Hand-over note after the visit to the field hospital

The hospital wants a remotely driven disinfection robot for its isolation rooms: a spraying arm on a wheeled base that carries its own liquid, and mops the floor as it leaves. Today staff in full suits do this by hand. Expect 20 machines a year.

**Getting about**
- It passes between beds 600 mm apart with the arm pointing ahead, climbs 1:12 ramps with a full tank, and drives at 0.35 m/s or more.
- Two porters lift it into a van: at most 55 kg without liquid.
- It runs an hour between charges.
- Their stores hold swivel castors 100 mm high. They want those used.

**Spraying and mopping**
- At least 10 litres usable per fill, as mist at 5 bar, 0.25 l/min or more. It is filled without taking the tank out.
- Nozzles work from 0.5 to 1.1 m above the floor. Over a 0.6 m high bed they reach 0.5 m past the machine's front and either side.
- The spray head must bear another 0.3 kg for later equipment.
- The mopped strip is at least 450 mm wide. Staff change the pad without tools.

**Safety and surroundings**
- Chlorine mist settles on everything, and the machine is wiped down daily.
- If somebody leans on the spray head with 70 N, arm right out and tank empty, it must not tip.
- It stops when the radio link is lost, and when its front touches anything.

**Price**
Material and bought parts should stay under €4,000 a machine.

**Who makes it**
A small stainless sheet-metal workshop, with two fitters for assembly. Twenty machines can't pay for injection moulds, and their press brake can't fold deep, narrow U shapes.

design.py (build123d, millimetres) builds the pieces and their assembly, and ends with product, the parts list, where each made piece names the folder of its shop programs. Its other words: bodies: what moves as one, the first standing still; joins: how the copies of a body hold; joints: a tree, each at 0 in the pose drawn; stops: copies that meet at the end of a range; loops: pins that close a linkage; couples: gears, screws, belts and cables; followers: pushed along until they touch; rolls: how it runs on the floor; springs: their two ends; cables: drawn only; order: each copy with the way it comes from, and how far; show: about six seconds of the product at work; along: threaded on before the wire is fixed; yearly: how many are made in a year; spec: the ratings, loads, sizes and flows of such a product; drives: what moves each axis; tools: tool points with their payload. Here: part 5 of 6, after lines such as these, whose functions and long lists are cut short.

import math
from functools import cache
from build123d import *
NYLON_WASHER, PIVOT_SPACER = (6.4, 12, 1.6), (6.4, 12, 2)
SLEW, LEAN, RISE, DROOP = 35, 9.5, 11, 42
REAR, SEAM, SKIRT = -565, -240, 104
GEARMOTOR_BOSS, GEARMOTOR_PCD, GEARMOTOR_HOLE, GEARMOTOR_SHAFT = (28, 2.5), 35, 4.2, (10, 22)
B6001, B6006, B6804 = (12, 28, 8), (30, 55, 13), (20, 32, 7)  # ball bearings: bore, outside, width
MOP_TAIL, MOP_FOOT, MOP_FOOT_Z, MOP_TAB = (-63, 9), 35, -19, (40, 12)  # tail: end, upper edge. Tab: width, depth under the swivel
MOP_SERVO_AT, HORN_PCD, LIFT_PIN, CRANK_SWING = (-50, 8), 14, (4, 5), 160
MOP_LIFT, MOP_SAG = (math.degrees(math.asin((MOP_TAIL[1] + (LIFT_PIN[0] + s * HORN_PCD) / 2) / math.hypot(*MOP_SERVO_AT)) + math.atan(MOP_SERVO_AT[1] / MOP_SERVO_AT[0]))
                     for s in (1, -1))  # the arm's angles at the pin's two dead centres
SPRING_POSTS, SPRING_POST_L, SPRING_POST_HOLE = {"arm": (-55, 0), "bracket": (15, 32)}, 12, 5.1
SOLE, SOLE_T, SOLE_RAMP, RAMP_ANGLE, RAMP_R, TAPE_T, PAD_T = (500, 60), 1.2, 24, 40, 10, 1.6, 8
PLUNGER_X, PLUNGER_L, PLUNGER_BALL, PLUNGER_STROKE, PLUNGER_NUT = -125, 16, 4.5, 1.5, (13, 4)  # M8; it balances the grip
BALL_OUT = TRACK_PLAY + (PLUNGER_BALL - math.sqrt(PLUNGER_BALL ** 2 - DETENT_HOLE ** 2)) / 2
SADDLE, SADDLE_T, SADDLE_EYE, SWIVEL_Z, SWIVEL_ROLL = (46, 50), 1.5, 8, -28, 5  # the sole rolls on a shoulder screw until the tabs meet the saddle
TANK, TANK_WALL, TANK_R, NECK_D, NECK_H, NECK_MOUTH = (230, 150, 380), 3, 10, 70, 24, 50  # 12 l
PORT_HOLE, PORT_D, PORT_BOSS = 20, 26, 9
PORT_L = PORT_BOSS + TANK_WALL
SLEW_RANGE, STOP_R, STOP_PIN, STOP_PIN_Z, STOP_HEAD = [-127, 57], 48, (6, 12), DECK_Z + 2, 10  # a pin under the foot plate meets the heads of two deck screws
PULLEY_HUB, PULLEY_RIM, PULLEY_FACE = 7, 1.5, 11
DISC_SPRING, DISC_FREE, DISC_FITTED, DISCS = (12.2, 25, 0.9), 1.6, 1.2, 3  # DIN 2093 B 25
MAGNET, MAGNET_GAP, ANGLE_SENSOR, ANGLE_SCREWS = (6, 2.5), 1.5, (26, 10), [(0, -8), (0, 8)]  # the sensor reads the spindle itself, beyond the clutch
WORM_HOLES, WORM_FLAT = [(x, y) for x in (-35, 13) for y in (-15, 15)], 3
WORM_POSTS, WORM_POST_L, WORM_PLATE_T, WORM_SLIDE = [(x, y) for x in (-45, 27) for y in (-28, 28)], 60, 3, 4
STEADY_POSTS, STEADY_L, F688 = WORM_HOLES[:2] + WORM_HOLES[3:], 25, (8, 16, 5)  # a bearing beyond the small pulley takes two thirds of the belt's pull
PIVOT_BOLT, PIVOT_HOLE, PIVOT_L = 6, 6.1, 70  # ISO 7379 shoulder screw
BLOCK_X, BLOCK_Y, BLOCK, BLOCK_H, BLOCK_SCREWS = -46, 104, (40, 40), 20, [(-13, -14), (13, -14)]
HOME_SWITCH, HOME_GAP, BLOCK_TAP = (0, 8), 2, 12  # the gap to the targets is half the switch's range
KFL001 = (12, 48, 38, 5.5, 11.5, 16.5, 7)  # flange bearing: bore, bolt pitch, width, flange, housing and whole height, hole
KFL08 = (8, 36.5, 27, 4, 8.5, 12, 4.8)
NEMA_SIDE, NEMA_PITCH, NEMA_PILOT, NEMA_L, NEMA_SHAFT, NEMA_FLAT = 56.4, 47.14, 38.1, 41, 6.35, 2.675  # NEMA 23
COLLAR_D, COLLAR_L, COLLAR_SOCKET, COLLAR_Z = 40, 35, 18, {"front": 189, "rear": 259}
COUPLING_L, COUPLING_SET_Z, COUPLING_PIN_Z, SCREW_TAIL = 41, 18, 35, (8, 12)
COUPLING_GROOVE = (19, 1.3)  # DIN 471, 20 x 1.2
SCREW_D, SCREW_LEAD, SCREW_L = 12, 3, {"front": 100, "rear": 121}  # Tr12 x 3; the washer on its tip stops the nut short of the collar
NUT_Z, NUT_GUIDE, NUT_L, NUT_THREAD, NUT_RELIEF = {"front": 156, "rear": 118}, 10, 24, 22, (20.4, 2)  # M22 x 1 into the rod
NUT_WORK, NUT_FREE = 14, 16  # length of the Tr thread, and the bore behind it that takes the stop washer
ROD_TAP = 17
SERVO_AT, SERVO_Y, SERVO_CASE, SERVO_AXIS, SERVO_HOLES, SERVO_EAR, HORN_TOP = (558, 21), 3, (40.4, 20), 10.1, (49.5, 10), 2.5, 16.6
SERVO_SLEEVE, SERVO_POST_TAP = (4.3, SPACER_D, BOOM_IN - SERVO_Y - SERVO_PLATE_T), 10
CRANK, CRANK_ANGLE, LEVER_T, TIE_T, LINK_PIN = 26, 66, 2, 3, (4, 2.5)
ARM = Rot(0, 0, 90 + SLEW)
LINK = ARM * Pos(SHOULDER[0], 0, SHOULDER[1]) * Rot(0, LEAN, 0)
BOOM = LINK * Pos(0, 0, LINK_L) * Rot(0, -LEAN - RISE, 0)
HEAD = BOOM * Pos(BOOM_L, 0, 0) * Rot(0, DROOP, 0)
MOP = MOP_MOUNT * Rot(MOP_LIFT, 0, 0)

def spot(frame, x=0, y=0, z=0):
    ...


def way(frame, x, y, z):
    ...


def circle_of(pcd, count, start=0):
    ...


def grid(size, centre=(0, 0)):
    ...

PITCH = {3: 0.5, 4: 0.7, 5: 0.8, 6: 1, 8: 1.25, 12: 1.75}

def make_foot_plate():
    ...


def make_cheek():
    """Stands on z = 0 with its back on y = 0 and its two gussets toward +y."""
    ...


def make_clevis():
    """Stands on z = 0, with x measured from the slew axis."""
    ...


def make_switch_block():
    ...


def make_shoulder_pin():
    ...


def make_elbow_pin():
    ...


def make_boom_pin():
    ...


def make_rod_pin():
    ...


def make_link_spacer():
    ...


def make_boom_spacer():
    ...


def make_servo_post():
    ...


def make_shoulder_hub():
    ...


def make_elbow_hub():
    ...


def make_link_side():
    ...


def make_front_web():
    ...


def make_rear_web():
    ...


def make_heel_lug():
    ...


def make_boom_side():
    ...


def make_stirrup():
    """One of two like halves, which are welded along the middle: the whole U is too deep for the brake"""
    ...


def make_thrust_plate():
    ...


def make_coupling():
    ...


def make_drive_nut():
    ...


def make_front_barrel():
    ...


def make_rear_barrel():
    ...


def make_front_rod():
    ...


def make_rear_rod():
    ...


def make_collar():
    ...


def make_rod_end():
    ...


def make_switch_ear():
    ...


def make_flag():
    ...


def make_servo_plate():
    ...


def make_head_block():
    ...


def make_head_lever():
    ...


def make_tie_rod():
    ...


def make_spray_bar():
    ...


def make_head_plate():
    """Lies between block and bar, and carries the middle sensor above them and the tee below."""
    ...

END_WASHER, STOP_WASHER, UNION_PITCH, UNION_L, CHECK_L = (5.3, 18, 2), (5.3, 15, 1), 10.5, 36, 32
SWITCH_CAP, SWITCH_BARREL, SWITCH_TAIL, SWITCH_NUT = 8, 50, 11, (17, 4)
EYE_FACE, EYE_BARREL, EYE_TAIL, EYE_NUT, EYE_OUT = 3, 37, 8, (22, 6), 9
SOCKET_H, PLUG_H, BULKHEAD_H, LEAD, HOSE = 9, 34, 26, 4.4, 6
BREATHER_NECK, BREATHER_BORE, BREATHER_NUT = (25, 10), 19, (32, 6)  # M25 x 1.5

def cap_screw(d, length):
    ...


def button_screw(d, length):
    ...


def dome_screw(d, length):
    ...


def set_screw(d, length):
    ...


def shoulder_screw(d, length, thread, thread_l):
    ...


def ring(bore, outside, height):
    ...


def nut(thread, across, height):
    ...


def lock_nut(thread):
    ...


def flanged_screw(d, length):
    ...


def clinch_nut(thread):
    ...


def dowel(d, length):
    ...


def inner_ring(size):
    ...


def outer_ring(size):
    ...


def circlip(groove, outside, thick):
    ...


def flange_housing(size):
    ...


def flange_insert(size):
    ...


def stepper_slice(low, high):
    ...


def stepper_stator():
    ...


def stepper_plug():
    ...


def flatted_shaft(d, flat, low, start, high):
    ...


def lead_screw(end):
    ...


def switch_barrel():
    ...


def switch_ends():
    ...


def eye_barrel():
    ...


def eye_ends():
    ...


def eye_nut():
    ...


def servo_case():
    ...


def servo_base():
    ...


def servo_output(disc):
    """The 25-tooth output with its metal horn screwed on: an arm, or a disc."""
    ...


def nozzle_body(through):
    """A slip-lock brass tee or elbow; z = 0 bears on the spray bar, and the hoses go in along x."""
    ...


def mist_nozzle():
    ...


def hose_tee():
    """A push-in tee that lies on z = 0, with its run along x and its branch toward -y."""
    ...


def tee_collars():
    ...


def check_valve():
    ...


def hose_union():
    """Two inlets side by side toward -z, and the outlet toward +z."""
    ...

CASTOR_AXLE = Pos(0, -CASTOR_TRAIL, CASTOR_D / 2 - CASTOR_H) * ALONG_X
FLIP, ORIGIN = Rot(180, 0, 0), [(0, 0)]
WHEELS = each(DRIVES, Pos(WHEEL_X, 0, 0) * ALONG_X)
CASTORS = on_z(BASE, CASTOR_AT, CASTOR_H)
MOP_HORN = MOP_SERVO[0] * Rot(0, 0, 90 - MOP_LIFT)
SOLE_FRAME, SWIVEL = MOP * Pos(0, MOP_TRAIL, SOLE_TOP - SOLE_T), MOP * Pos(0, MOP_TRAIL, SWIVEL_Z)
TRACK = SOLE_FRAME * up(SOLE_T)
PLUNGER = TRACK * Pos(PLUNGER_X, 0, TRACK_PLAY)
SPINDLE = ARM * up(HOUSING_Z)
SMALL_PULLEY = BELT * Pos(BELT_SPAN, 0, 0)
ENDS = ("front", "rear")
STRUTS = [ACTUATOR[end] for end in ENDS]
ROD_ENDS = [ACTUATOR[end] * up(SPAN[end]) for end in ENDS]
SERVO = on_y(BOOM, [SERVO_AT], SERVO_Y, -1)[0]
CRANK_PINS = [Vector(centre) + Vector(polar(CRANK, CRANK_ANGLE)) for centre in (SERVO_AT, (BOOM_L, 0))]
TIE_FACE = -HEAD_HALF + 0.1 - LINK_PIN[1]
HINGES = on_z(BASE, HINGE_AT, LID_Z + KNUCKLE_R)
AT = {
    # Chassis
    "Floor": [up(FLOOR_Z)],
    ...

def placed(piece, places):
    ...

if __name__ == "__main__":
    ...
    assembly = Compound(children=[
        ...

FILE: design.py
        *placed(eye_nut(), AT["Front infrared nut"]),  # Front infrared nut
        *placed(eye_barrel(), AT["Rear infrared switch"]),  # Rear infrared switch
        *placed(eye_ends(), AT["Rear infrared switch ends"]),  # Rear infrared switch ends
        *placed(eye_nut(), AT["Rear infrared nut"]),  # Rear infrared nut
        *placed(make_foot_plate(), AT["Foot plate"]),  # Foot plate
        *placed(cap_screw(5, 12), AT["Foot screw"]),  # Foot screw
        *placed(dowel(*STOP_PIN), AT["Stop pin"]),  # Stop pin
        *placed(make_cheek(), AT["Cheek"]),  # Cheek
        *placed(make_clevis(), AT["Clevis"]),  # Clevis
        *placed(make_switch_block(), AT["Switch block"]),  # Switch block
        *placed(button_screw(4, 14), AT["Switch block screw"]),  # Switch block screw
        *placed(switch_barrel(), AT["Home switch"]),  # Home switch
        *placed(switch_ends(), AT["Home switch ends"]),  # Home switch ends
        *placed(nut(12, *SWITCH_NUT), AT["Home switch nut"]),  # Home switch nut
        *placed(flange_housing(KFL001), AT["Large bearing housing"]),  # Large bearing housing
        *placed(flange_insert(KFL001), AT["Large bearing insert"]),  # Large bearing insert
        *placed(set_screw(3, 3), AT["Large bearing grub"]),  # Large bearing grub
        *placed(flanged_screw(5, 10), AT["Large bearing screw"]),  # Large bearing screw
        *placed(clinch_nut(5), AT["Large bearing nut"]),  # Large bearing nut
        *placed(flange_housing(KFL08), AT["Small bearing housing"]),  # Small bearing housing
        *placed(flange_insert(KFL08), AT["Small bearing insert"]),  # Small bearing insert
        *placed(set_screw(3, 3), AT["Small bearing grub"]),  # Small bearing grub
        *placed(cap_screw(4, 8), AT["Small bearing screw"]),  # Small bearing screw
        *placed(clinch_nut(4), AT["Small bearing nut"]),  # Small bearing nut
        *placed(make_shoulder_pin(), AT["Shoulder pin"]),  # Shoulder pin
        *placed(make_elbow_pin(), AT["Elbow pin"]),  # Elbow pin
        *placed(make_boom_pin(), AT["Boom pin"]),  # Boom pin
        *placed(make_shoulder_hub(), AT["Shoulder hub"]),  # Shoulder hub
        *placed(make_elbow_hub(), AT["Elbow hub"]),  # Elbow hub
        *placed(set_screw(5, 5), AT["Hub screw"]),  # Hub screw
        *placed(make_link_side(), AT["Link side"]),  # Link side
        *placed(make_front_web(), AT["Front web"]),  # Front web
        *placed(make_rear_web(), AT["Rear web"]),  # Rear web
        *placed(button_screw(4, 8), AT["Web screw"]),  # Web screw
        *placed(clinch_nut(4), AT["Web nut"]),  # Web nut
        *placed(make_heel_lug(), AT["Heel lug"]),  # Heel lug
        *placed(button_screw(4, 8), AT["Heel screw"]),  # Heel screw
        *placed(make_link_spacer(), AT["Link spacer"]),  # Link spacer
        *placed(button_screw(4, 10), AT["Link spacer screw"]),  # Link spacer screw
        *placed(make_rod_pin(), AT["Rod pin"]),  # Rod pin
        *placed(button_screw(5, 10), AT["Rod pin screw"]),  # Rod pin screw
        *placed(ring(8.2, 12, 8), AT["Rod pin sleeve"]),  # Rod pin sleeve
        *placed(ring(6.4, 12, 6), AT["Heel sleeve"]),  # Heel sleeve
        *placed(make_boom_side(), AT["Boom side"]),  # Boom side
        *placed(make_boom_spacer(), AT["Boom spacer"]),  # Boom spacer
        *placed(button_screw(4, 8), AT["Boom screw"]),  # Boom screw
        *placed(dome_screw(4, 8), AT["Yellow screw"]),  # Yellow screw
        *placed(make_stirrup(), AT["Stirrup"]),  # Stirrup
        *placed(shoulder_screw(PIVOT_BOLT, PIVOT_L, 5, 9.5), AT["Pivot bolt"]),  # Pivot bolt
        *placed(ring(*PIVOT_SPACER), AT["Pivot washer"]),  # Pivot washer
        *placed(lock_nut(5), AT["Pivot nut"]),  # Pivot nut
        *placed(stepper_stator(), AT["Stepper"]),  # Stepper
        *placed(stepper_slice(-NEMA_L, 7 - NEMA_L), AT["Stepper cap"]),  # Stepper cap
        *placed(stepper_plug(), AT["Stepper plug"]),  # Stepper plug
        *placed(flatted_shaft(NEMA_SHAFT, NEMA_FLAT, -20, 6, 21), AT["Stepper shaft"]),  # Stepper shaft
        *placed(cap_screw(4, 25), AT["Stepper screw"]),  # Stepper screw
        *placed(make_thrust_plate(), AT["Thrust plate"]),  # Thrust plate
        *placed(outer_ring(B6804), AT["Thrust bearing outer"]),  # Thrust bearing outer
        *placed(inner_ring(B6804), AT["Thrust bearing inner"]),  # Thrust bearing inner
        *placed(make_coupling(), AT["Coupling"]),  # Coupling
        *placed(circlip(COUPLING_GROOVE[0], 23.4, 1.2), AT["Coupling circlip"]),  # Coupling circlip
        *placed(set_screw(4, 8), AT["Coupling screw"]),  # Coupling screw
        *placed(dowel(3, 20), AT["Coupling pin"]),  # Coupling pin
        *placed(lead_screw("front"), AT["Short lead screw"]),  # Short lead screw
        *placed(lead_screw("rear"), AT["Lead screw"]),  # Lead screw
        *placed(ring(*STOP_WASHER), AT["Stop washer"]),  # Stop washer
        *placed(button_screw(5, 10), AT["Stop washer screw"]),  # Stop washer screw
        *placed(make_drive_nut(), AT["Drive nut"]),  # Drive nut
        *placed(make_front_barrel(), AT["Front barrel"]),  # Front barrel
        *placed(make_rear_barrel(), AT["Rear barrel"]),  # Rear barrel
        *placed(make_front_rod(), AT["Front rod"]),  # Front rod
        *placed(make_rear_rod(), AT["Rear rod"]),  # Rear rod
        *placed(make_collar(), AT["Collar"]),  # Collar
        *placed(make_switch_ear(), AT["Switch ear"]),  # Switch ear
        *placed(make_flag(), AT["Flag"]),  # Flag
        *placed(make_rod_end(), AT["Rod end"]),  # Rod end
        *placed(set_screw(4, 10), AT["Rod end screw"]),  # Rod end screw
        *placed(button_screw(5, 35), AT["Cross bolt"]),  # Cross bolt
        *placed(lock_nut(5), AT["Cross nut"]),  # Cross nut
        *placed(make_servo_plate(), AT["Servo plate"]),  # Servo plate
        *placed(make_servo_post(), AT["Servo post"]),  # Servo post
        *placed(button_screw(4, 8), AT["Servo post screw"]),  # Servo post screw
        *placed(ring(*SERVO_SLEEVE), AT["Servo sleeve"]),  # Servo sleeve
        *placed(button_screw(4, 25), AT["Servo sleeve screw"]),  # Servo sleeve screw
        *placed(servo_case(), AT["Head servo"]),  # Head servo
        *placed(servo_base(), AT["Head servo base"]),  # Head servo base
        *placed(servo_output(disc=False), AT["Head horn"]),  # Head horn
        *placed(button_screw(3, 6), AT["Head servo screw"]),  # Head servo screw
        *placed(make_tie_rod(), AT["Tie rod"]),  # Tie rod
        *placed(shoulder_screw(*LINK_PIN, 3, TIE_T), AT["Tie pin"]),  # Tie pin
        *placed(make_head_block(), AT["Head block"]),  # Head block
        *placed(set_screw(3, 6), AT["Head block screw"]),  # Head block screw
        *placed(ring(8.2, 12, 6), AT["Long head sleeve"]),  # Long head sleeve
        *placed(ring(8.2, 12, 4), AT["Short head sleeve"]),  # Short head sleeve

        *placed(make_head_lever(), AT["Head lever"]),  # Head lever
        *placed(button_screw(3, 30), AT["Lever screw"]),  # Lever screw
        *placed(lock_nut(3), AT["Lever nut"]),  # Lever nut
        *placed(make_head_plate(), AT["Head plate"]),  # Head plate
        *placed(make_spray_bar(), AT["Spray bar"]),  # Spray bar
        *placed(button_screw(3, 12), AT["Spray bar screw"]),  # Spray bar screw
        *placed(eye_barrel(), AT["Infrared switch"]),  # Infrared switch
        *placed(eye_ends(), AT["Infrared switch ends"]),  # Infrared switch ends
        *placed(eye_nut(), AT["Infrared nut"]),  # Infrared nut
        *placed(hose_tee(), AT["Hose tee"]),  # Hose tee
        *placed(tee_collars(), AT["Hose tee collars"]),  # Hose tee collars
        *placed(button_screw(3, 8), AT["Hose tee screw"]),  # Hose tee screw
        *placed(clinch_nut(3), AT["Hose tee nut"]),  # Hose tee nut
        *placed(nozzle_body(through=True), AT["Nozzle tee"]),  # Nozzle tee
        *placed(nozzle_body(through=False), AT["Nozzle elbow"]),  # Nozzle elbow
        *placed(mist_nozzle(), AT["Mist nozzle"]),  # Mist nozzle
        *placed(hose_union(), AT["Hose union"]),  # Hose union
        *placed(check_valve(), AT["Anti-drip valve"]),  # Anti-drip valve
    ])


# ---- The product

SHEET, BAR_STEEL, ALUMINIUM, ACETAL = "stainless steel 304", "stainless steel 303", "aluminium 6061-T6", "acetal (POM)"
SHEET_ALUMINIUM, ANODISED, MAGNETIC, PRINTED = "aluminium 5052-H32", "anodised aluminium", "stainless steel 430", "PETG"
TUBE_ALUMINIUM, POLYTHENE = "aluminium 6063-T6", "HDPE"
STAINLESS, BRIGHT, DULL = "brushed stainless steel", "polished stainless steel", "dark brushed stainless steel"
BLACK, WHITE, BLUE = "blackened steel", "white plastic", "#2338c0 plastic"
GEARMOTOR = "planetary gear motor 42 mm, 24 V, 60 rpm, 5 N m, keyed shaft 10, encoder, spring-applied brake 24 V 5 W for 4 N m at the shaft, with hand release, IP65"
WORM_MOTOR = "worm gear motor 24 V 10 rpm, 3.5 N m, 58 x 40, shaft 8 mm, encoder"
STEPPER = "stepper motor NEMA 23, 56 x 41, D shaft 6.35, 0.55 N m, 2 A, flange tapped M4, with plug"
ARM_SERVO = "waterproof hobby servo, standard size, 6 V, 3.2 N m, with metal arm horn"
DISC_SERVO = "waterproof hobby servo, standard size, 6 V, 3.2 N m, with metal disc horn"
WHEEL = "drive wheel 150 x 32, non-marking, with a moulded-in stainless hub insert, bore 12 with 4 mm keyway"
CASTOR = "hospital trolley castor, swivelling, 100 high, grey 75 mm wheel, 60 kg"
SLEW_BEARING = "stainless ball bearing S6006-2RS, 30 x 55 x 13"
STEADY_BEARING = "flanged stainless ball bearing SF688-2RS, 8 x 16 x 5"
BALL_PLUNGER, CAPPED_PLUG = "ball plunger M8 x 16, slot, stainless, 15 to 30 N", "moulded service plug, 8 pins, with a tethered sealing cap, IP67"
LARGE_FLANGE, SMALL_FLANGE = "oval flange bearing KFL001, bore 12, stainless throughout", "oval flange bearing KFL08, bore 8, stainless throughout"
PROXIMITY = "inductive proximity switch M12, 4 mm, NPN, 6 to 36 V"
INFRARED = "infrared proximity switch E18-D80NK, M18, NPN, 5 V"
HINGE = "stainless stop hinge 64 x 44 x 1.2, opens 98 degrees"
BULKHEAD, HOSE_TEE = "push-in bulkhead union M12, 6 mm hose, 10 bar", "push-in union tee, 6 mm hose, 10 bar"
WALL_NOZZLE = "bulkhead spray nozzle M12, 0.6 mm, 6 mm push-in"
STRAINER = "suction strainer M16 with a stainless mesh of 0.1 mm and a 6 mm push-in outlet"
STOP_BUTTON = "latching mushroom emergency stop switch, sealed, two NC contacts, 24 V 3 A"


def made(folder, material=SHEET, finish=STAINLESS, *threads):
    return {"folder": folder, "material": material, "finish": finish, **({"threads": list(threads)} if threads else {})}


def standard(name, finish="stainless steel"):
    return {"bought": name, "finish": finish}


def black_screw(name):
    """Black-oxided A2, which bears the spray."""
    return {**standard(name, BLACK), "material": SHEET}


def hard_clinch(thread):
    """The precipitation-hardened type for stainless sheet, to 90 HRB; it takes the same hole as the usual one."""
    return {**standard(f"CLINCH M{thread}"), "material": "hardened stainless steel A286"}


def unit(name, material, finish, grams, *threads):
    return {"bought": name, "material": material, "finish": finish, "grams": grams, **({"threads": list(threads)} if threads else {})}


def foam_part(name, grams):
    return unit(f"closed-cell EPDM foam {name}", "foam", "black foam", grams)


def springy(piece):
    return {**piece, "flexible": True}


def thread(is_male, d, pitch, start, end):
    return {"male": is_male, "d": d, "pitch": pitch or PITCH[d], "from": list(start), "to": list(end)}


def male(d, pitch, start, end):
    return thread(True, d, pitch, (0, 0, start), (0, 0, end))


def female(d, pitch, start, end):
    return thread(False, d, pitch, (0, 0, start), (0, 0, end))


def tapped(d, points, start, end, pitch=None):
    return [thread(False, d, pitch, (x, y, start), (x, y, end)) for x, y in points]


def side_hole(d, z, start, end, pitch=None):
    return thread(False, d, pitch, (start, 0, z), (end, 0, z))


def grub_hole(size):
    return thread(False, 3, None, (0, size[0] / 2, size[5] - 1.8), (0, size[0] / 2 + 3, size[5] - 1.8))


def panel_nut(d, pitch, height):
    return unit(f"panel nut M{d} x {pitch}", "brass", "nickel", d / 3, female(d, pitch, 0, height))


def tr_screw(length, grams):
    return unit(f"trapezoidal lead screw Tr12 x 3, {length + SCREW_TAIL[1]} long, with machined ends", SHEET, "steel", grams,
                male(SCREW_D, SCREW_LEAD, 0, length), female(5, 0.8, length - 12, length))


def m12_socket(kind):
    return unit(f"circular panel socket M12, {kind}, IP67", "brass", "nickel", 7, male(12, 1, 0, -10), male(12, 1, 3, SOCKET_H))


def m12_plug(kind):
    return unit(f"moulded cable plug M12, {kind}, IP67", "TPU", "black plastic", 10, female(12, 1, 3, SOCKET_H))


PIECES = {
    # Chassis
    "Floor": made("floor"),
    "Castor pad": made("castor_pad", SHEET_ALUMINIUM, ANODISED),
    "Rail": made("rail"),
    "Rail plug": unit("tube end plug for tube 20 x 20 x 1-2", "LDPE", "black plastic", 1.8),
    "Rail nut": unit("blind rivet nut M4, flat head, sheet 0.5-3, stainless", SHEET, "steel", 1.4, female(4, 0.7, -5.5, -10)),
    "Front tube": made("front_tube"),
    "Cross tube": made("cross_tube"),
    "Stringer": made("stringer"),
    "Post": made("post"),
    "Slew plate": made("slew_plate"),
    "Floor grommet": springy(unit("EPDM cable grommet, hole 20, bore 15, panel 1.5", "rubber EPDM", "black rubber", 2)),
    "Drive bracket nut": hard_clinch(5),
    "Castor nut": hard_clinch(6),
    "Floor nut": hard_clinch(4),
    # Wheel drives and castors
    "Drive bracket": made("drive_bracket"),
    "Drive bracket screw": standard("ISO7380 M5x10"),
    "Wheel gearbox": unit(GEARMOTOR, "steel and zinc", "steel", 350, *tapped(4, circle_of(GEARMOTOR_PCD, 4, 45), 0, -8)),
    "Wheel motor": unit(GEARMOTOR, "zinc steel", "zinc steel", 490),
    "Wheel motor shaft": unit(GEARMOTOR, "steel C45", "steel", 20),
    "Wheel motor key": unit(GEARMOTOR, "steel C45", "steel", 1),
    "Wheel motor screw": standard("ISO4762 M4x60"),
    "Axle housing": made("axle_housing", ALUMINIUM, ANODISED),
    "Axle bearing outer": standard("BEARING 6001"),
    "Axle bearing inner": standard("BEARING 6001"),
    "Axle spacer": unit("spacer sleeve 12 x 16 x 8, stainless", SHEET, "steel", 5.3),
    "Axle": made("axle", BAR_STEEL),
    "Axle bush": made("axle_bush", BAR_STEEL),
    "Axle key": unit("parallel key DIN 6885 A 4 x 4 x 25", SHEET, "steel", 3),
    "Wheel spacer": unit("spacer sleeve 12 x 16 x 10, stainless", SHEET, "steel", 6.6),
    "Wheel insert": unit(WHEEL, BAR_STEEL, "steel", 48),
    "Wheel hub": unit(WHEEL, "PA6-GF30", "light grey plastic", 181),
    "Tyre": unit(WHEEL, "rubber", "grey rubber", 210),
    "Axle washer": unit("thick washer M5, 18 x 2, stainless", SHEET, "steel", 3.7),
    "Axle screw": standard("ISO7380 M5x10"),
    "Mudguard": made("mudguard", PRINTED, "dark grey plastic"),
    "Castor plate": unit(CASTOR, "zinc steel", "zinc steel", 153),
    "Castor fork": unit(CASTOR, "zinc steel", "zinc steel", 194),
    "Castor wheel": unit(CASTOR, "rubber", "grey rubber", 87),
    "Castor screw": standard("ISO7380 M6x14"),
    # Bumper
    "Bumper": made("bumper", TUBE_ALUMINIUM, ANODISED),
    "Bumper arm": made("bumper_arm", SHEET_ALUMINIUM, ANODISED),
    "Bumper screw": standard("ISO4762 M5x8"),
    "Bumper plug": unit("tube end plug for tube 20 x 20 x 1-2", "LDPE", "black plastic", 1.8),
    "Safety edge": unit("pressure-sensitive safety edge 20 x 25, 500 long, opens when pressed, 24 V 10 mA, IP67, self-adhesive foot", "rubber EPDM", "black rubber", 110),
    # Mop
    "Mop bracket": made("mop_bracket"),
    "Mop bracket screw": standard("ISO7380 M4x6"),
    "Mop servo": unit(DISC_SERVO, "aluminium", "#7a2a20 paint", 52),
    "Mop servo base": unit(DISC_SERVO, "PA6-GF30", "black plastic", 12),
    "Mop horn": unit(DISC_SERVO, "aluminium", "aluminium", 4, *tapped(3, circle_of(HORN_PCD, 2), HORN_TOP, HORN_TOP - 3)),
    "Lift pin": unit("step screw 4 x 5, M3 x 3, stainless", SHEET, "steel", 1.3, male(3, 0.5, -LIFT_PIN[1], -LIFT_PIN[1] - 3)),
    "Mop servo screw": standard("ISO7380 M3x10"),
    "Mop servo nut": standard("ISO10511 M3"),
    "Mop arm": made("mop_arm"),
    "Mop axle": made("mop_axle", BAR_STEEL),
    "Mop sleeve": unit("spacer sleeve 8 x 12 x 18, nylon", "PA6", WHITE, 1.2),
    "Mop axle screw": standard("ISO7380 M5x10"),
    "Spring post": unit("shoulder screw 6 x 12, M5, ISO 7379, stainless", SHEET, "steel", 6.4, male(5, 0.8, -SPRING_POST_L, -SPRING_POST_L - 9.5)),
    "Spring post nut": standard("ISO7040 M5"),
    "Mop spring": made("mop_spring"),
    "Mop pivot": unit("shoulder screw 6 x 50, M5, ISO 7379, stainless", SHEET, "steel", 15, male(5, 0.8, -SADDLE[1], -SADDLE[1] - 9.5)),
    "Mop washer": standard("NYLON M6", WHITE),
    "Mop pivot nut": standard("ISO7040 M5"),
    "Mop saddle": made("mop_saddle"),
    "Mop track": made("mop_track"),
    "Mop plunger": unit(BALL_PLUNGER, BAR_STEEL, "steel", 4.8, male(8, None, 0, PLUNGER_L)),
    "Mop plunger ball": unit(BALL_PLUNGER, "stainless steel 420", "steel", 0.4),
    "Mop plunger nut": standard("ISO4035 M8"),
    "Mop guide": made("mop_guide", SHEET_ALUMINIUM, ANODISED),
    "Mop sole": made("mop_sole", SHEET_ALUMINIUM, ANODISED),
    "Hook tape": unit("hook tape, self-adhesive, cut from 100 wide", "PA6", WHITE, 16),
    "Mop pad": made("mop_pad", "felt", "blue felt"),
    # Slew unit
    "Slew housing": made("slew_housing", ALUMINIUM, ANODISED),
    "Slew housing screw": standard("ISO4762 M5x12"),
    "Slew bearing outer": unit(SLEW_BEARING, "stainless steel 420", "steel", 75),
    "Slew bearing inner": unit(SLEW_BEARING, "stainless steel 420", "steel", 41),
    "Slew spacer": made("slew_spacer", ALUMINIUM, "aluminium"),
    "Slew seal": unit("rotary shaft seal 55 x 68 x 8, type A, FKM", "rubber FKM", "black rubber", 18),
    "Spindle": made("spindle", BAR_STEEL),
    "Spindle circlip": springy(unit("shaft circlip DIN 471 30 x 1.5", "spring steel", "black steel", 3.3)),
    "Spindle key": unit("parallel key DIN 6885 A 5 x 5 x 20", SHEET, "steel", 3.7),
    "Large pulley": unit("timing pulley HTD 5M, 60 teeth, 9 mm belt, plain disc 14 wide, hard anodised, bore 28", ALUMINIUM, "aluminium", 228),
    "Clutch bush": unit("wrapped plain bush 25 x 28 x 12, lined with PTFE", "steel", "steel", 11),
    "Clutch plate": made("clutch_plate", BAR_STEEL),
    "Clutch lining": unit("friction lining for torque limiters, 58 x 40 x 2", "phenolic laminate", "brown plastic", 5),
    "Disc spring": unit(f"conical spring washer 25 x 12.2 x 0.9, {DISC_FREE} high when free, drawn as pressed", "spring steel", "black steel", 2.6),
    "Clutch nut": standard("ISO7040 M12"),
    "Angle magnet": unit("neodymium magnet 6 x 2.5, magnetised across", "neodymium", "nickel", 0.5),
    "Angle sensor": unit("contactless absolute angle sensor, Hall, 12 bit, 5 V 15 mA, analogue output", "PBT-GF30", "black plastic", 12, *tapped(3, ANGLE_SCREWS, 0, 6)),
    "Angle sensor screw": standard("ISO7380 M3x8"),
    "Sensor hanger": made("sensor_hanger", SHEET_ALUMINIUM, "aluminium"),
    "Sensor hanger screw": standard("ISO7380 M4x8"),
    "Small pulley": unit("timing pulley HTD 5M, 15 teeth, 9 mm belt, two flanges, bore 8", ALUMINIUM, "aluminium", 17, side_hole(5, -PULLEY_HUB / 2, 4, 9)),
    "Small pulley screw": standard("ISO4026 M5x6"),
    "Belt": springy(unit("timing belt HTD 5M, 9 wide, endless, 400 long, 80 teeth", "rubber", "black rubber", 13)),
    "Motor plate": made("motor_plate", SHEET_ALUMINIUM, "aluminium"),
    "Motor post": unit("hexagon standoff M4 x 60, brass", "brass", "brass", 16, *tapped(4, ORIGIN, 0, 10), *tapped(4, ORIGIN, WORM_POST_L, WORM_POST_L - 10)),
    "Motor post foot screw": standard("ISO7380 M4x10"),
    "Motor post head screw": standard("ISO7380 M4x10"),
    "Slew gearbox": unit(WORM_MOTOR, "zinc", "zinc", 230, *tapped(4, WORM_HOLES, 0, -6)),
    "Slew motor": unit(WORM_MOTOR, "zinc steel", "nickel", 175),
    "Slew motor shaft": unit(WORM_MOTOR, "steel C45", "steel", 19),
    "Slew motor screw": standard("ISO7380 M4x8"),
    "Steady post": unit("hexagon standoff M4 x 25, male and female, brass", "brass", "brass", 8.5, male(4, 0.7, 0, -8), female(4, 0.7, STEADY_L - 10, STEADY_L)),
    "Steady plate": made("steady_plate"),
    "Steady screw": standard("ISO7380 M4x10"),
    "Steady bearing outer": unit(STEADY_BEARING, "stainless steel 420", "steel", 2.8),
    "Steady bearing inner": unit(STEADY_BEARING, "stainless steel 420", "steel", 1.4),
    "Pulley stub": standard("ISO2338 8x16"),
    # Electrics and liquid
    "Partition": made("partition", SHEET_ALUMINIUM, "aluminium"),
    "Partition nut": standard("CLINCH M4"),
    "Wet side nut": standard("CLINCH M4"),
    "Partition seal": foam_part("strip 10 x 8, self-adhesive", 6),
    "Partition end seal": foam_part("strip 20 x 8, self-adhesive", 6),
    "Partition stay": made("partition_stay", SHEET_ALUMINIUM, "aluminium"),
    "Stay stud": standard("STUD M4x12"),
    "Stay stud nut": standard("ISO10511 M4"),
    "Stay nut": standard("CLINCH M4"),
    "Stay screw": standard("ISO7380 M4x12"),
    "Partition screw": standard("ISO7380 M4x8"),
    "Partition grommet": springy(unit("EPDM cable grommet, hole 20, bore 15, panel 3", "rubber EPDM", "black rubber", 2)),
    "Controller board": made("controller_board", "FR4", "green plastic"),
    "Board standoff": standard("STANDOFF M3x12"),
    "Board screw": standard("ISO7380 M3x6"),
    "Stepper driver": unit("stepper driver TB6600, 9 to 42 V, 4 A", "aluminium", "black paint", 190),
    "Motor driver": unit("H-bridge motor driver, 9 to 36 V, 20 A, with a settable current limit, cased", "aluminium", "blue plastic", 75),
    "Contactor": unit("DC contactor, two poles of 40 A, 24 V coil", "PA6", "grey plastic", 110),
    "Fuse block": unit("blade fuse block, three separate ways, with fuses of 30 A, 7.5 A and 5 A, 32 V", "PA6", "black plastic", 50),
    "Distribution block": unit("covered distribution block, two bars of 8 ways, 60 A", "PA6", "grey plastic", 55),
    "Receiver": unit("two-way radio receiver 2.4 GHz with telemetry to the handset, serial in and out, 5 V", "ABS", "black plastic", 18),
    "Module screw": standard("ISO7380 M3x6"),
    "Valve manifold": unit("manifold of three 2/2 solenoid valves, normally closed, 24 V 5 W each, 8 bar, 6 mm push-in", "PP", "white plastic", 270),
    "Valve screw": standard("ISO7380 M4x10"),
    "Pump": unit("diaphragm pump 24 V 40 W, 6 bar, with a bypass set to 5.6 bar, on rubber feet", "PP", "black plastic", 560),
    "Pump screw": standard("ISO7380 M4x12"),
    "Battery": unit("sealed lead-acid battery 12 V 12 Ah, 151 x 98 x 95", "ABS", "dark grey plastic", 3500),
    "Battery band": foam_part("tape 20 x 3, self-adhesive", 4.5),
    "Battery strap": made("battery_strap", SHEET_ALUMINIUM, "aluminium"),
    "Battery strap screw": standard("ISO7380 M4x6"),
    "Tank": made("tank", POLYTHENE, WHITE),
    "Tank neck": unit("spin-weld filler neck, male 70 x 4", POLYTHENE, WHITE, 21, male(NECK_D, 4, 6, NECK_H)),
    "Tank boss": unit("spin-weld tank fitting, female M16 x 1.5", POLYTHENE, WHITE, 2.5, female(16, 1.5, -TANK_WALL, PORT_BOSS)),
    "Tank cap": unit("vented tank cap 70 mm", "PP", "red plastic", 30, female(NECK_D, 4, -18, 0)),
    "Float switch": unit("side-entry level switch M16, 24 V 0.5 A", "PP", "white plastic", 18, male(16, 1.5, 0, -12)),
    "Strainer": unit(STRAINER, "PP", "grey plastic", 12, male(16, 1.5, 0, -12)),
    "Strainer mesh": unit(STRAINER, "stainless steel 316", "steel", 1),
    "Drain cock": unit("mini ball valve M16 with a hose tail, for draining", "PP", "grey plastic", 14, male(16, 1.5, 0, -PORT_L)),
    "Tank strap": made("tank_strap", SHEET_ALUMINIUM, ANODISED),
    "Tank strap screw": standard("ISO7380 M4x8"),
    "Strap pad": foam_part("strip 20 x 6, self-adhesive", 1.4),
    "Tank pad": foam_part("strip 20 x 6, self-adhesive", 3.2),
    "Tank side pad": foam_part("strip 20 x 3, self-adhesive", 0.9),
    "Floor nozzle": unit(WALL_NOZZLE, "PP", "grey plastic", 4, male(12, 1, 0, -20)),
    "Floor nozzle nut": panel_nut(12, 1, SWITCH_NUT[1]),
    # Hood
    "Deck": made("deck"),
    "Front wall": made("front_wall"),
    "Rear wall": made("rear_wall"),
    "Deck screw": standard("ISO4762 M6x8"),
    "Hood shim": unit("shim washers M4, 12 across, nylon, packed to the gap", "PA6", WHITE, 0.2),
    "Hood washer": unit("thick washer DIN 7349 M4, 12 x 1.6, stainless", SHEET, "steel", 1.2),
    "Hood screw": standard("ISO7380 M4x16"),
    "Skirt seal": unit("bead of neutral silicone sealant", "silicone", "grey rubber", 14),
    "Notch seal": unit("bead of neutral silicone sealant", "silicone", "grey rubber", 1.2),
    "Door gasket": foam_part("tape 4 x 2, self-adhesive", 0.5),
    "Door": made("door"),
    "Door nut": hard_clinch(4),
    "Door screw": standard("ISO7380 M4x6"),
    "Hatch gasket": foam_part("tape 16 x 3, self-adhesive", 10),
    "Hatch": made("hatch", SHEET_ALUMINIUM, ANODISED),
    "Hatch nut": hard_clinch(4),
    "Hatch screw": standard("ISO7380 M4x8"),
    "Tank housing": made("tank_housing"),
    "Lid": made("lid"),
    "Hinge fixed leaf": unit(HINGE, SHEET, STAINLESS, 19),
    "Hinge moving leaf": unit(HINGE, SHEET, STAINLESS, 16),
    "Lid screw": standard("ISO7380 M3x4"),
    "Lid nut": hard_clinch(3),
    "Deck nut": hard_clinch(5),
    "Target": made("target", MAGNETIC, BRIGHT),
    "Target screw": standard("ISO10642 M5x8"),
    "Entry plate": made("entry_plate", ACETAL, "black plastic"),
    "Entry screw": black_screw("ISO7380 M5x8"),
    "Socket": m12_socket("A-coded, 5 pins, 4 A"),
    "Plug": m12_plug("A-coded, 5 pins, 4 A"),
    "Power socket": m12_socket("T-coded, 4 pins, 12 A"),
    "Power plug": m12_plug("T-coded, 4 pins, 12 A"),
    "Data socket": m12_socket("A-coded, 8 pins, 2 A"),
    "Data plug": m12_plug("A-coded, 8 pins, 2 A"),
    "Bulkhead": unit(BULKHEAD, "acetal (POM)", "black plastic", 6, male(12, 1, 0, -18)),
    "Bulkhead collar": unit(BULKHEAD, "acetal (POM)", BLUE, 0.5),
    "Entry nut": unit("thin panel nut M12 x 1, 14 across", "brass", "nickel", 1.5, female(12, 1, 0, 3)),
    "Service plug": unit(CAPPED_PLUG, "TPU", "black plastic", 13),
    "Service cap": unit(CAPPED_PLUG, "rubber EPDM", "black rubber", 2),
    "Body nozzle": unit("bulkhead spray nozzle M12, 0.6 mm, flat fan to the side, 6 mm push-in", "PP", "grey plastic", 4, male(12, 1, 0, -20)),
    "Body nozzle nut": panel_nut(12, 1, SWITCH_NUT[1]),
    "Stop button": unit(STOP_BUTTON, "PA6", "yellow plastic", 42, male(22, 1.5, 0, -13)),
    "Stop head": unit(STOP_BUTTON, "PA6", "red plastic", 14),
    "Stop nut": panel_nut(22, 1.5, 6),
    "Main switch": unit("key main switch 22 mm, sealed, IP65, 32 V 40 A", "PA6", "black plastic", 55, male(22, 1.5, 0, -13)),
    "Main switch nut": panel_nut(22, 1.5, 6),
    "Charge socket": unit("charge socket M12, 3 pins, 5 A, with cap, IP67", "brass", "nickel", 9, male(12, 1, 0, -12)),
    "Charge socket nut": panel_nut(12, 1, SWITCH_NUT[1]),
    "Beacon": unit("panel buzzer with flashing LED lamp, 22 mm, 24 V 20 mA, 80 dB, IP65", "PC", "orange plastic", 20, male(22, 1.5, 0, -13)),
    "Beacon nut": panel_nut(22, 1.5, 6),
    "Aerial": unit("stub aerial 2.4 GHz, M12 panel mount", "TPU", "black plastic", 14, male(12, 1, 0, -12)),
    "Rear wall nut": panel_nut(12, 1, SWITCH_NUT[1]),
    "Camera": unit("panel-mount Wi-Fi camera M18, 12 V 2 W, with its aerial in the plastic head", "ABS", "black plastic", 30, male(18, 1, 0, -20)),
    "Camera nut": panel_nut(18, 1, 4),
    "Breather": unit("hooded breather vent M25 x 1.5, open, 2 cm2 free, with insect mesh and sealing ring, IP44", "PA6", "black plastic", 8, male(BREATHER_NECK[0], 1.5, 0, -BREATHER_NECK[1])),
    "Breather nut": unit("panel nut M25 x 1.5, polyamide, 32 across", "PA6", "black plastic", 2.7, female(BREATHER_NECK[0], 1.5, 0, BREATHER_NUT[1])),
    "Front infrared switch": unit(INFRARED, "ABS", "#f0b81e plastic", 14, male(18, 1, -EYE_FACE, -EYE_FACE - EYE_BARREL)),
    "Front infrared switch ends": unit(INFRARED, "ABS", "#1c1418 plastic", 3),
    "Front infrared nut": unit("knurled nut M18 x 1, plastic", "ABS", "black plastic", 1.2, female(18, 1, 0, EYE_NUT[1])),
    "Rear infrared switch": unit(INFRARED, "ABS", "#f0b81e plastic", 14, male(18, 1, -EYE_FACE, -EYE_FACE - EYE_BARREL)),
    "Rear infrared switch ends": unit(INFRARED, "ABS", "#1c1418 plastic", 3),
    "Rear infrared nut": unit("knurled nut M18 x 1, plastic", "ABS", "black plastic", 1.2, female(18, 1, 0, EYE_NUT[1])),
    # Turret
    "Foot plate": made("foot_plate"),
    "Foot screw": black_screw("ISO4762 M5x12"),
    "Stop pin": standard("ISO2338 6x12"),
    "Cheek": made("cheek", SHEET, DULL),
    "Clevis": made("clevis", SHEET, DULL),
    "Switch block": made("switch_block", ACETAL, WHITE, *tapped(12, [HOME_SWITCH], 0, BLOCK_H, 1)),
    "Switch block screw": standard("ISO7380 M4x14"),
    "Home switch": unit(PROXIMITY, "brass", "nickel", 30, male(12, 1, -SWITCH_CAP, -SWITCH_CAP - SWITCH_BARREL)),
    "Home switch ends": unit(PROXIMITY, "PBT-GF30", "#2a7fc9 plastic", 3),
    "Home switch nut": panel_nut(12, 1, SWITCH_NUT[1]),
    # Pivots
    "Large bearing housing": unit(LARGE_FLANGE, SHEET, "stainless steel", 62),
    "Large bearing insert": unit(LARGE_FLANGE, "stainless steel 420", "steel", 26, grub_hole(KFL001)),
    "Large bearing grub": black_screw("ISO4026 M3x3"),
    "Large bearing screw": unit("flanged button screw M5 x 10, ISO 7380-2, black A2", SHEET, BLACK, 2.7, male(5, 0.8, 0, -10)),
    "Large bearing nut": hard_clinch(5),
    "Small bearing housing": unit(SMALL_FLANGE, SHEET, "stainless steel", 26),
    "Small bearing insert": unit(SMALL_FLANGE, "stainless steel 420", "steel", 10, grub_hole(KFL08)),
    "Small bearing grub": black_screw("ISO4026 M3x3"),
    "Small bearing screw": black_screw("ISO4762 M4x8"),
    "Small bearing nut": hard_clinch(4),
    "Shoulder pin": made("shoulder_pin", BAR_STEEL),
    "Elbow pin": made("elbow_pin", BAR_STEEL),
    "Boom pin": made("boom_pin", BAR_STEEL),
    "Shoulder hub": made("shoulder_hub", BAR_STEEL),
    "Elbow hub": made("elbow_hub", BAR_STEEL),
    "Hub screw": standard("ISO4026 M5x5"),
    # Lower link
    "Link side": made("link_side"),
    "Front web": made("front_web"),
    "Rear web": made("rear_web"),
    "Web screw": standard("ISO7380 M4x8"),
    "Web nut": hard_clinch(4),
    "Heel lug": made("heel_lug"),
    "Heel screw": black_screw("ISO7380 M4x8"),
    "Link spacer": made("link_spacer", BAR_STEEL),
    "Link spacer screw": standard("ISO7380 M4x10"),
    "Rod pin": made("rod_pin", BAR_STEEL),
    "Rod pin screw": standard("ISO7380 M5x10"),
    "Rod pin sleeve": unit("spacer sleeve 8 x 12 x 8, nylon", "PA6", WHITE, 0.5),
    "Heel sleeve": unit("round spacer M6 x 6, bore 6.4, outside 12, nylon", "PA6", "black plastic", 0.5),
    # Boom
    "Boom side": made("boom_side"),
    "Boom spacer": made("boom_spacer", BAR_STEEL),
    "Boom screw": standard("ISO7380 M4x8"),
    "Yellow screw": unit("dome-head socket screw M4 x 8, head 10, stainless, yellow head", SHEET, "#d9a828 paint", 1.7, male(4, 0.7, 0, -8)),
    # Actuators
    "Stirrup": made("stirrup", SHEET, DULL),
    "Pivot bolt": unit("shoulder screw 6 x 70, M5, ISO 7379, stainless", SHEET, "steel", 19, male(5, 0.8, -PIVOT_L, -PIVOT_L - 9.5)),
    "Pivot washer": unit("round spacer M6 x 2, bore 6.4, outside 12, nylon", "PA6", "black plastic", 0.2),
    "Pivot nut": standard("ISO7040 M5"),
    "Stepper": unit(STEPPER, "laminated steel", "black paint", 400, *tapped(4, grid((NEMA_PITCH, NEMA_PITCH)), 0, -10)),
    "Stepper cap": unit(STEPPER, "aluminium", "aluminium", 50),
    "Stepper plug": unit(STEPPER, "PA6", "#e8dcc0 plastic", 2),
    "Stepper shaft": unit(STEPPER, BAR_STEEL, "steel", 10),
    "Stepper screw": black_screw("ISO4762 M4x25"),
    "Thrust plate": made("thrust_plate", ALUMINIUM, "black anodised aluminium"),
    "Thrust bearing outer": standard("BEARING 6804"),
    "Thrust bearing inner": standard("BEARING 6804"),
    "Coupling": made("coupling", BAR_STEEL),
    "Coupling circlip": springy(unit("shaft circlip DIN 471 20 x 1.2", "spring steel", "black steel", 1.3)),
    "Coupling screw": standard("ISO4026 M4x8"),
    "Coupling pin": standard("ISO2338 3x20"),
    "Short lead screw": tr_screw(SCREW_L["front"], 72),
    "Lead screw": tr_screw(SCREW_L["rear"], 86),
    "Stop washer": unit("large washer ISO 7093 M5, 15 x 1, stainless", SHEET, "steel", 1.2),
    "Stop washer screw": standard("ISO7380 M5x10"),
    "Drive nut": made("drive_nut", "phosphor bronze", "bronze", female(SCREW_D, SCREW_LEAD, 0, NUT_WORK), male(NUT_THREAD, 1, NUT_GUIDE + NUT_RELIEF[1], NUT_L)),
    "Front barrel": made("front_barrel", SHEET, BRIGHT),
    "Rear barrel": made("rear_barrel", SHEET, BRIGHT),
    "Front rod": made("front_rod", SHEET, BRIGHT, female(NUT_THREAD, 1, 0, ROD_TAP)),
    "Rear rod": made("rear_rod", SHEET, BRIGHT, female(NUT_THREAD, 1, 0, ROD_TAP)),
    "Collar": made("collar", ACETAL, WHITE),
    "Switch ear": made("switch_ear"),
    "Flag": made("flag"),
    "Rod end": made("rod_end", ACETAL, WHITE),
    "Rod end screw": standard("ISO4026 M4x10"),
    "Cross bolt": standard("ISO7380 M5x35"),
    "Cross nut": standard("ISO7040 M5"),
    # Head
    "Servo plate": made("servo_plate"),
    "Servo post": made("servo_post", BAR_STEEL),
    "Servo post screw": standard("ISO7380 M4x8"),
    "Servo sleeve": unit("spacer sleeve 4.3 x 8 x 12, stainless", SHEET, "steel", 3.4),
    "Servo sleeve screw": standard("ISO7380 M4x25"),
    "Head servo": unit(ARM_SERVO, "aluminium", "#7a2a20 paint", 52),
    "Head servo base": unit(ARM_SERVO, "PA6-GF30", "#332c33 plastic", 12),
    "Head horn": unit(ARM_SERVO, "aluminium", "aluminium", 4),
    "Head servo screw": standard("ISO7380 M3x6"),
    "Tie rod": made("tie_rod"),
    "Tie pin": unit("step screw 4 x 2.5, M3 x 3, stainless", SHEET, "steel", 1, male(3, 0.5, -LINK_PIN[1], -LINK_PIN[1] - TIE_T)),
    "Head block": made("head_block", ACETAL, WHITE),
    "Head block screw": standard("ISO4026 M3x6"),
    "Long head sleeve": unit("spacer sleeve 8 x 12 x 6, nylon", "PA6", WHITE, 0.4),
    "Short head sleeve": unit("spacer sleeve 8 x 12 x 4, nylon", "PA6", WHITE, 0.3),
    "Head lever": made("head_lever"),
    "Lever screw": black_screw("ISO7380 M3x30"),
    "Lever nut": standard("ISO10511 M3"),
    "Head plate": made("head_plate"),
    "Spray bar": made("spray_bar", SHEET, BRIGHT),
    "Spray bar screw": standard("ISO7380 M3x12"),
    "Infrared switch": unit(INFRARED, "ABS", "#f0b81e plastic", 14, male(18, 1, -EYE_FACE, -EYE_FACE - EYE_BARREL)),
    "Infrared switch ends": unit(INFRARED, "ABS", "#1c1418 plastic", 3),
    "Infrared nut": unit("knurled nut M18 x 1, plastic", "ABS", "black plastic", 1.2, female(18, 1, 0, EYE_NUT[1])),
    "Hose tee": unit(HOSE_TEE, "PBT-GF30", "black plastic", 8),
    "Hose tee collars": unit(HOSE_TEE, "acetal (POM)", BLUE, 1),
    "Hose tee screw": black_screw("ISO7380 M3x8"),
    "Hose tee nut": hard_clinch(3),
    "Nozzle tee": unit("slip-lock misting tee, 6 mm hose, M5 port", "brass", "brass", 24, female(5, 0.8, 0, -8)),
    "Nozzle elbow": unit("slip-lock misting elbow, 6 mm hose, M5 port", "brass", "brass", 18, female(5, 0.8, 0, -8)),
    "Mist nozzle": unit("misting nozzle 0.4 mm, M5, 0.07 l/min at 5 bar", "brass", "brass", 5, male(5, 0.8, 0, -7)),
    "Hose union": unit("push-in Y union, 6 mm hose", "acetal (POM)", "#e8d8b0 plastic", 4),
    "Anti-drip valve": unit("in-line anti-drip check valve, 6 mm hose, opens at 0.5 bar", "acetal (POM)", "#e8d8d0 plastic", 4),
}


def copies(name, *numbers):
    return [f"{name}-{k}" for k in numbers or range(1, len(AT[name]) + 1)]


def every(*names):
    return [copy for name in names for copy in copies(name)]


def of_pair(k, *names):
    """The copies that belong to the first (k = 0) or the second of two like units."""
    return [copy for name in names for copy in copies(name)[k * len(AT[name]) // 2:(k + 1) * len(AT[name]) // 2]]


def numbered(k, *names):
    return [f"{name}-{k}" for name in names]


def xyz(vector, digits=3):
    return [round(value, digits) + 0 for value in Vector(vector)]


def place_of(copy):
    name, k = copy.rsplit("-", 1)
    return AT[name][int(k) - 1]


def own(copy, *direction):
    """A direction in a copy's own frame, as it lies in the product."""
    return xyz(way(place_of(copy), *direction), 6)


SIDES = ("left", "right")
UP, DOWN, AHEAD, ASTERN, PORT = [0, 0, 1], [0, 0, -1], [0, 1, 0], [0, -1, 0], [-1, 0, 0]
ACROSS, BACK_ACROSS = xyz(way(ARM, 0, 1, 0), 6), xyz(way(ARM, 0, -1, 0), 6)
LARGE_FIXED, LARGE_TURNING = ("Large bearing housing", "Large bearing screw", "Large bearing nut"), ("Large bearing insert", "Large bearing grub")
SMALL_TURNING = ("Small bearing insert", "Small bearing grub")
LEAD_SCREWS = every("Short lead screw", "Lead screw")

BODIES = {
    "base": ["Floor-1"],
    "mop crank": every("Mop horn", "Lift pin"),
    "mop": every("Mop arm", "Mop axle", "Mop sleeve", "Mop axle screw") + numbered(2, "Spring post", "Spring post nut"),
    "mop track": every("Mop saddle", "Mop track", "Mop plunger", "Mop plunger nut", "Mop pivot", "Mop washer", "Mop pivot nut"),
    "mop ball": every("Mop plunger ball"),
    "mop sole": every("Mop sole", "Mop guide", "Hook tape", "Mop pad"),
    "lid": every("Lid", "Hinge moving leaf", "Lid screw", "Lid nut"),
    "slew pinion": every("Slew motor shaft", "Small pulley", "Small pulley screw", "Pulley stub", "Steady bearing inner"),
    "turret": every("Spindle", "Slew bearing inner", "Slew spacer", "Spindle circlip", "Spindle key", "Large pulley", "Clutch bush", "Clutch plate", "Clutch lining",
                    "Disc spring", "Clutch nut", "Angle magnet", "Foot plate", "Foot screw", "Stop pin", "Cheek", "Clevis", "Switch block", "Switch block screw")
    + numbered(3, "Home switch", "Home switch ends") + ["Home switch nut-5"] + of_pair(0, *LARGE_FIXED, "Pivot bolt", "Pivot washer", "Pivot nut"),
    "lower link": every("Shoulder pin", "Shoulder hub", "Link side", "Front web", "Rear web", "Web screw", "Web nut", "Heel lug", "Heel screw", "Link spacer",
                        "Link spacer screw", "Rod pin", "Rod pin screw", "Rod pin sleeve", "Heel sleeve")
    + of_pair(0, *LARGE_TURNING, "Hub screw") + of_pair(1, *LARGE_FIXED, "Pivot bolt", "Pivot washer", "Pivot nut"),
    "boom": every("Elbow pin", "Elbow hub", "Boom side", "Boom spacer", "Boom screw", "Yellow screw", "Small bearing housing", "Small bearing screw",
                  "Small bearing nut", "Servo plate", "Servo post", "Servo post screw", "Servo sleeve", "Servo sleeve screw", "Head servo", "Head servo base",
                  "Head servo screw", "Hose union", "Anti-drip valve")
    + of_pair(1, *LARGE_TURNING, "Hub screw"),
    "horn": every("Head horn"),
    "tie rod": every("Tie rod", "Tie pin"),
    "head": every("Head block", "Head block screw", "Long head sleeve", "Short head sleeve", "Head lever", "Lever screw", "Lever nut", "Head plate",
                  "Spray bar", "Spray bar screw", "Infrared switch", "Infrared switch ends",
                  "Infrared nut", "Hose tee", "Hose tee collars", "Hose tee screw", "Hose tee nut", "Nozzle tee", "Nozzle elbow", "Mist nozzle")
    + of_pair(1, *SMALL_TURNING, "Boom pin"),
}
for k, side in enumerate(SIDES):
    BODIES[f"{side} wheel"] = of_pair(k, "Wheel motor shaft", "Wheel motor key", "Axle", "Axle bush", "Axle spacer", "Axle bearing inner", "Axle key", "Wheel spacer",
                                      "Wheel insert", "Wheel hub", "Tyre", "Axle washer", "Axle screw")
    BODIES[f"{side} castor fork"] = of_pair(k, "Castor fork")
    BODIES[f"{side} castor wheel"] = of_pair(k, "Castor wheel")
for k, end in enumerate(ENDS):
    BODIES[f"{end} barrel"] = (of_pair(k, "Stirrup", "Stepper", "Stepper cap", "Stepper plug", "Stepper screw", "Thrust plate", "Thrust bearing outer", "Collar", "Switch ear")
                               + every(f"{end.title()} barrel") + numbered(k + 1, "Home switch", "Home switch ends") + copies("Home switch nut", 2 * k + 1, 2 * k + 2))
    BODIES[f"{end} screw"] = of_pair(k, "Stepper shaft", "Coupling", "Coupling circlip", "Coupling screw", "Coupling pin", "Thrust bearing inner",
                                     "Stop washer", "Stop washer screw") + [LEAD_SCREWS[k]]
    BODIES[f"{end} rod"] = of_pair(k, "Drive nut", "Flag", "Rod end", "Cross bolt", "Cross nut") + every(f"{end.title()} rod")
BODIES["rear rod"] += of_pair(0, *SMALL_TURNING, "Boom pin") + every("Rod end screw")


def joined(how, firsts, seconds):
    """Joins each of the first copies to its partner, or all of them to one."""
    return [[a, seconds[k * len(seconds) // len(firsts)], how] for k, a in enumerate(firsts)]


# Every screw without a lock nut, and each drive nut, is set with medium threadlocker; the nozzles' and the tank's threads with thread sealant.
# Silicone sealant also lies under the entry plate and the partition's foot, between the deck and the slew housing, on the rails' plugs
# and in the grommets, where it is not drawn
JOINS = [
    *joined("weld", every("Rail", "Front tube", "Cross tube", "Stringer"), ["Floor-1"]),
    *joined("weld", every("Cross tube"), ["Rail-1"]), *joined("weld", every("Cross tube"), ["Rail-2"]),
    *joined("weld", every("Stringer"), ["Front tube-1"]), *joined("weld", every("Stringer"), ["Cross tube-1"]),
    *joined("weld", copies("Post", 1, 3, 2, 4), ["Front tube-1", "Cross tube-1"]),
    *joined("weld", every("Post"), ["Slew plate-1"]),
    *joined("weld", every("Front wall", "Rear wall", "Tank housing"), ["Deck-1"]),
    ["Front wall-1", "Rear wall-1", "weld"], ["Tank housing-1", "Tank housing-2", "weld"],
    *joined("weld", every("Hinge fixed leaf"), ["Tank housing-1"]),
    ["Mop saddle-1", "Mop track-1", "weld"], ["Mop plunger nut-2", "Mop track-1", "weld"],  # spot welds
    *joined("weld", every("Mop guide"), ["Mop sole-1"]),  # stitched along their outer edges
    ["Hook tape-1", "Mop sole-1", "glue"],
    ["Mop pad-1", "Hook tape-1", "glue"],  # no adhesive: the felt clings to the hooks over its whole face, and is peeled off for washing
    *joined("weld", every("Bumper arm"), ["Bumper-1"]), ["Safety edge-1", "Bumper-1", "glue"],
    *joined("press", every("Bumper plug"), ["Bumper-1"]), *joined("press", every("Rail plug"), every("Rail")),
    *joined("weld", every("Tank boss", "Tank neck"), ["Tank-1"]),  # spin welds
    ["Skirt seal-1", "Floor-1", "glue"], ["Skirt seal-1", "Front wall-1", "glue"], *joined("glue", every("Notch seal"), every("Rail")),  # cut and renewed when the hood comes off
    ["Angle magnet-1", "Spindle-1", "glue"], ["Clutch bush-1", "Large pulley-1", "press"],
    *joined("press", every("Axle bush"), every("Axle")),  # holds about 70 N m; the reamer is run through once more after pressing
    ["Partition seal-1", "Deck-1", "glue"], *joined("glue", every("Strap pad", "Tank pad"), every("Battery strap", "Tank strap")),
    *joined("glue", every("Battery band"), every("Battery")), *joined("glue", every("Tank side pad"), ["Tank strap-1"]),
    *joined("glue", every("Partition end seal", "Hatch gasket"), ["Rear wall-1"]), *joined("glue", every("Door gasket"), ["Front wall-1"]),
    *joined("glue", every("Mudguard"), ["Floor-1"]),  # bedded in sealing adhesive
    *joined("glue", every("Axle bearing outer"), every("Axle housing")),  # the outer rings slide in on retaining compound
    *joined("glue", every("Slew bearing outer"), ["Slew housing-1"]), ["Steady bearing outer-1", "Steady plate-1", "glue"],
    *joined("glue", every("Thrust bearing outer"), every("Thrust plate")),
    *joined("weld", every("Cheek", "Clevis"), ["Foot plate-1"]),
    *joined("weld", every("Stirrup"), every("Front barrel", "Rear barrel")),
    *[[*of_pair(k, "Stirrup"), "weld"] for k in (0, 1)],
    *joined("weld", every("Switch ear"), every("Front barrel", "Rear barrel")),
    *joined("weld", every("Flag"), every("Front rod", "Rear rod")),
    *joined("press", every("Collar"), every("Front barrel", "Rear barrel")),  # on a knurl
    *joined("press", every("Link side"), ["Shoulder hub-1"]),
    *joined("press", every("Boom side"), ["Elbow hub-1"]),
    *joined("press", every("Axle bearing inner"), every("Axle")),
    ["Slew seal-1", "Slew housing-1", "press"], ["Stop pin-1", "Foot plate-1", "press"],
    *joined("press", every("Slew bearing inner"), ["Spindle-1"]),
    *joined("press", every("Thrust bearing inner"), every("Coupling")),
    *joined("press", every("Coupling pin"), every("Coupling")),
    *joined("press", every("Small pulley", "Steady bearing inner"), ["Pulley stub-1"]),
    *joined("press", every("Large bearing nut"), every("Cheek", "Link side")),
    *joined("press", every("Small bearing nut"), 2 * every("Boom side")),
    *joined("press", every("Web nut"), ["Front web-1", "Front web-1", "Rear web-1"]),
    *joined("press", every("Door nut"), ["Front wall-1"]),
    *joined("press", every("Deck nut"), ["Deck-1"]),
    *joined("press", every("Drive bracket nut", "Castor nut", "Floor nut"), ["Floor-1"]),
    *[[copy, "Rear wall-1" if place_of(copy).position.Y < SEAM else "Front wall-1", "press"] for copy in every("Hatch nut")],
    *joined("press", every("Lid nut"), ["Lid-1"]), *joined("press", every("Hose tee nut"), ["Head plate-1"]),
    *joined("crimp", every("Rail nut"), every("Rail")),
    *joined("press", every("Partition nut", "Wet side nut", "Board standoff", "Stay stud"), ["Partition-1"]),
    *joined("press", every("Stay nut"), ["Partition stay-1"]),
    *joined("snap", every("Coupling circlip"), every("Coupling")),
    ["Spindle circlip-1", "Spindle-1", "snap"],
    *joined("snap", every("Floor grommet"), ["Floor-1"]),
    *joined("snap", every("Partition grommet"), ["Partition-1"]),
    ["Service plug-1", "Deck-1", "rests"],
]


def hinge(name, on, moves, at, axis, limits=None, **more):
    return {"name": name, "type": "hinge", "on": on, "moves": moves, "at": xyz(at), "axis": xyz(axis, 6), **({"range": limits} if limits else {}), **more}

def slide(*place, **more):
    return {**hinge(*place, **more), "type": "slide"}


HEAD_RANGE, LID_OPEN = [-70, 50], 98
CRANK_LANDS = math.floor(90 - MOP_LIFT + math.degrees(math.asin((2 * (MOP_TAIL[1] - MOP_SERVO_AT[1]) + LIFT_PIN[0]) / HORN_PCD)))  # the pad meets a level floor
CRANK_AT = [spot(BOOM, p.X, TIE_FACE, p.Y) for p in CRANK_PINS]
JOINTS = [
    hinge("slew", "base", "turret", SPINDLE.position, UP, SLEW_RANGE),
    hinge("shoulder", "turret", "lower link", LINK.position, ACROSS, [-LEAN, 30 - LEAN]),
    hinge("elbow", "lower link", "boom", BOOM.position, BACK_ACROSS, [-45, 11]),
    hinge("head", "boom", "head", HEAD.position, ACROSS, HEAD_RANGE),
    hinge("horn", "boom", "horn", SERVO.position, ACROSS),
    hinge("tie rod", "horn", "tie rod", CRANK_AT[0], ACROSS),
    hinge("slew pinion", "base", "slew pinion", SMALL_PULLEY.position, UP),
    hinge("mop crank", "base", "mop crank", MOP_HORN.position, (1, 0, 0), [0, CRANK_SWING]),
    hinge("mop", "base", "mop", MOP.position, (1, 0, 0), [round(MOP_SAG - MOP_LIFT, 1), 0]),
    hinge("mop swivel", "mop", "mop track", SWIVEL.position, way(MOP, 0, 1, 0), [-SWIVEL_ROLL, SWIVEL_ROLL], holds_by="load"),
    slide("mop change", "mop track", "mop sole", TRACK.position, (1, 0, 0), [-2 * SOLE_T, SOLE[0]], comes_out=True, holds_by=["Mop plunger ball-1", "Mop sole-1"]),
    slide("mop detent", "mop track", "mop ball", PLUNGER.position, way(MOP, 0, 0, 1), [round(BALL_OUT - out, 2) for out in (PLUNGER_STROKE, 0)]),
    hinge("lid", "base", "lid", HINGES[0].position, PORT, [0, LID_OPEN], holds_by="hand"),
]
for k, side in enumerate(SIDES):
    JOINTS += [hinge(f"{side} wheel", "base", f"{side} wheel", WHEELS[k].position, PORT),
               hinge(f"{side} swivel", "base", f"{side} castor fork", CASTORS[k].position, UP),
               hinge(f"{side} castor", f"{side} castor fork", f"{side} castor wheel", (CASTORS[k] * CASTOR_AXLE).position, PORT)]
for frame, end, carrier in zip(STRUTS, ENDS, ("turret", "lower link")):
    JOINTS += [hinge(f"{end} swing", carrier, f"{end} barrel", frame.position, ACROSS),
               hinge(f"{end} screw", f"{end} barrel", f"{end} screw", frame.position, way(frame, 0, 0, 1)),
               slide(f"{end} stroke", f"{end} barrel", f"{end} rod", spot(frame, z=COLLAR_Z[end]), way(frame, 0, 0, 1))]

LOOPS = [
    {"between": ["front rod", "lower link"], "at": xyz(ROD_ENDS[0].position), "axis": ACROSS},
    {"between": ["rear rod", "boom"], "at": xyz(ROD_ENDS[1].position), "axis": ACROSS},
    {"between": ["tie rod", "head"], "at": xyz(CRANK_AT[1]), "axis": ACROSS},
]
COUPLES = [
    {"follows": "slew pinion", "drive": "slew", "between": ["Small pulley-1", "Large pulley-1"], "belt": "Belt-1"},
    *[{"follows": f"{end} screw", "drive": f"{end} stroke", "ratio": -360 / SCREW_LEAD, "between": [LEAD_SCREWS[k], *of_pair(k, "Drive nut")]} for k, end in enumerate(ENDS)],
]
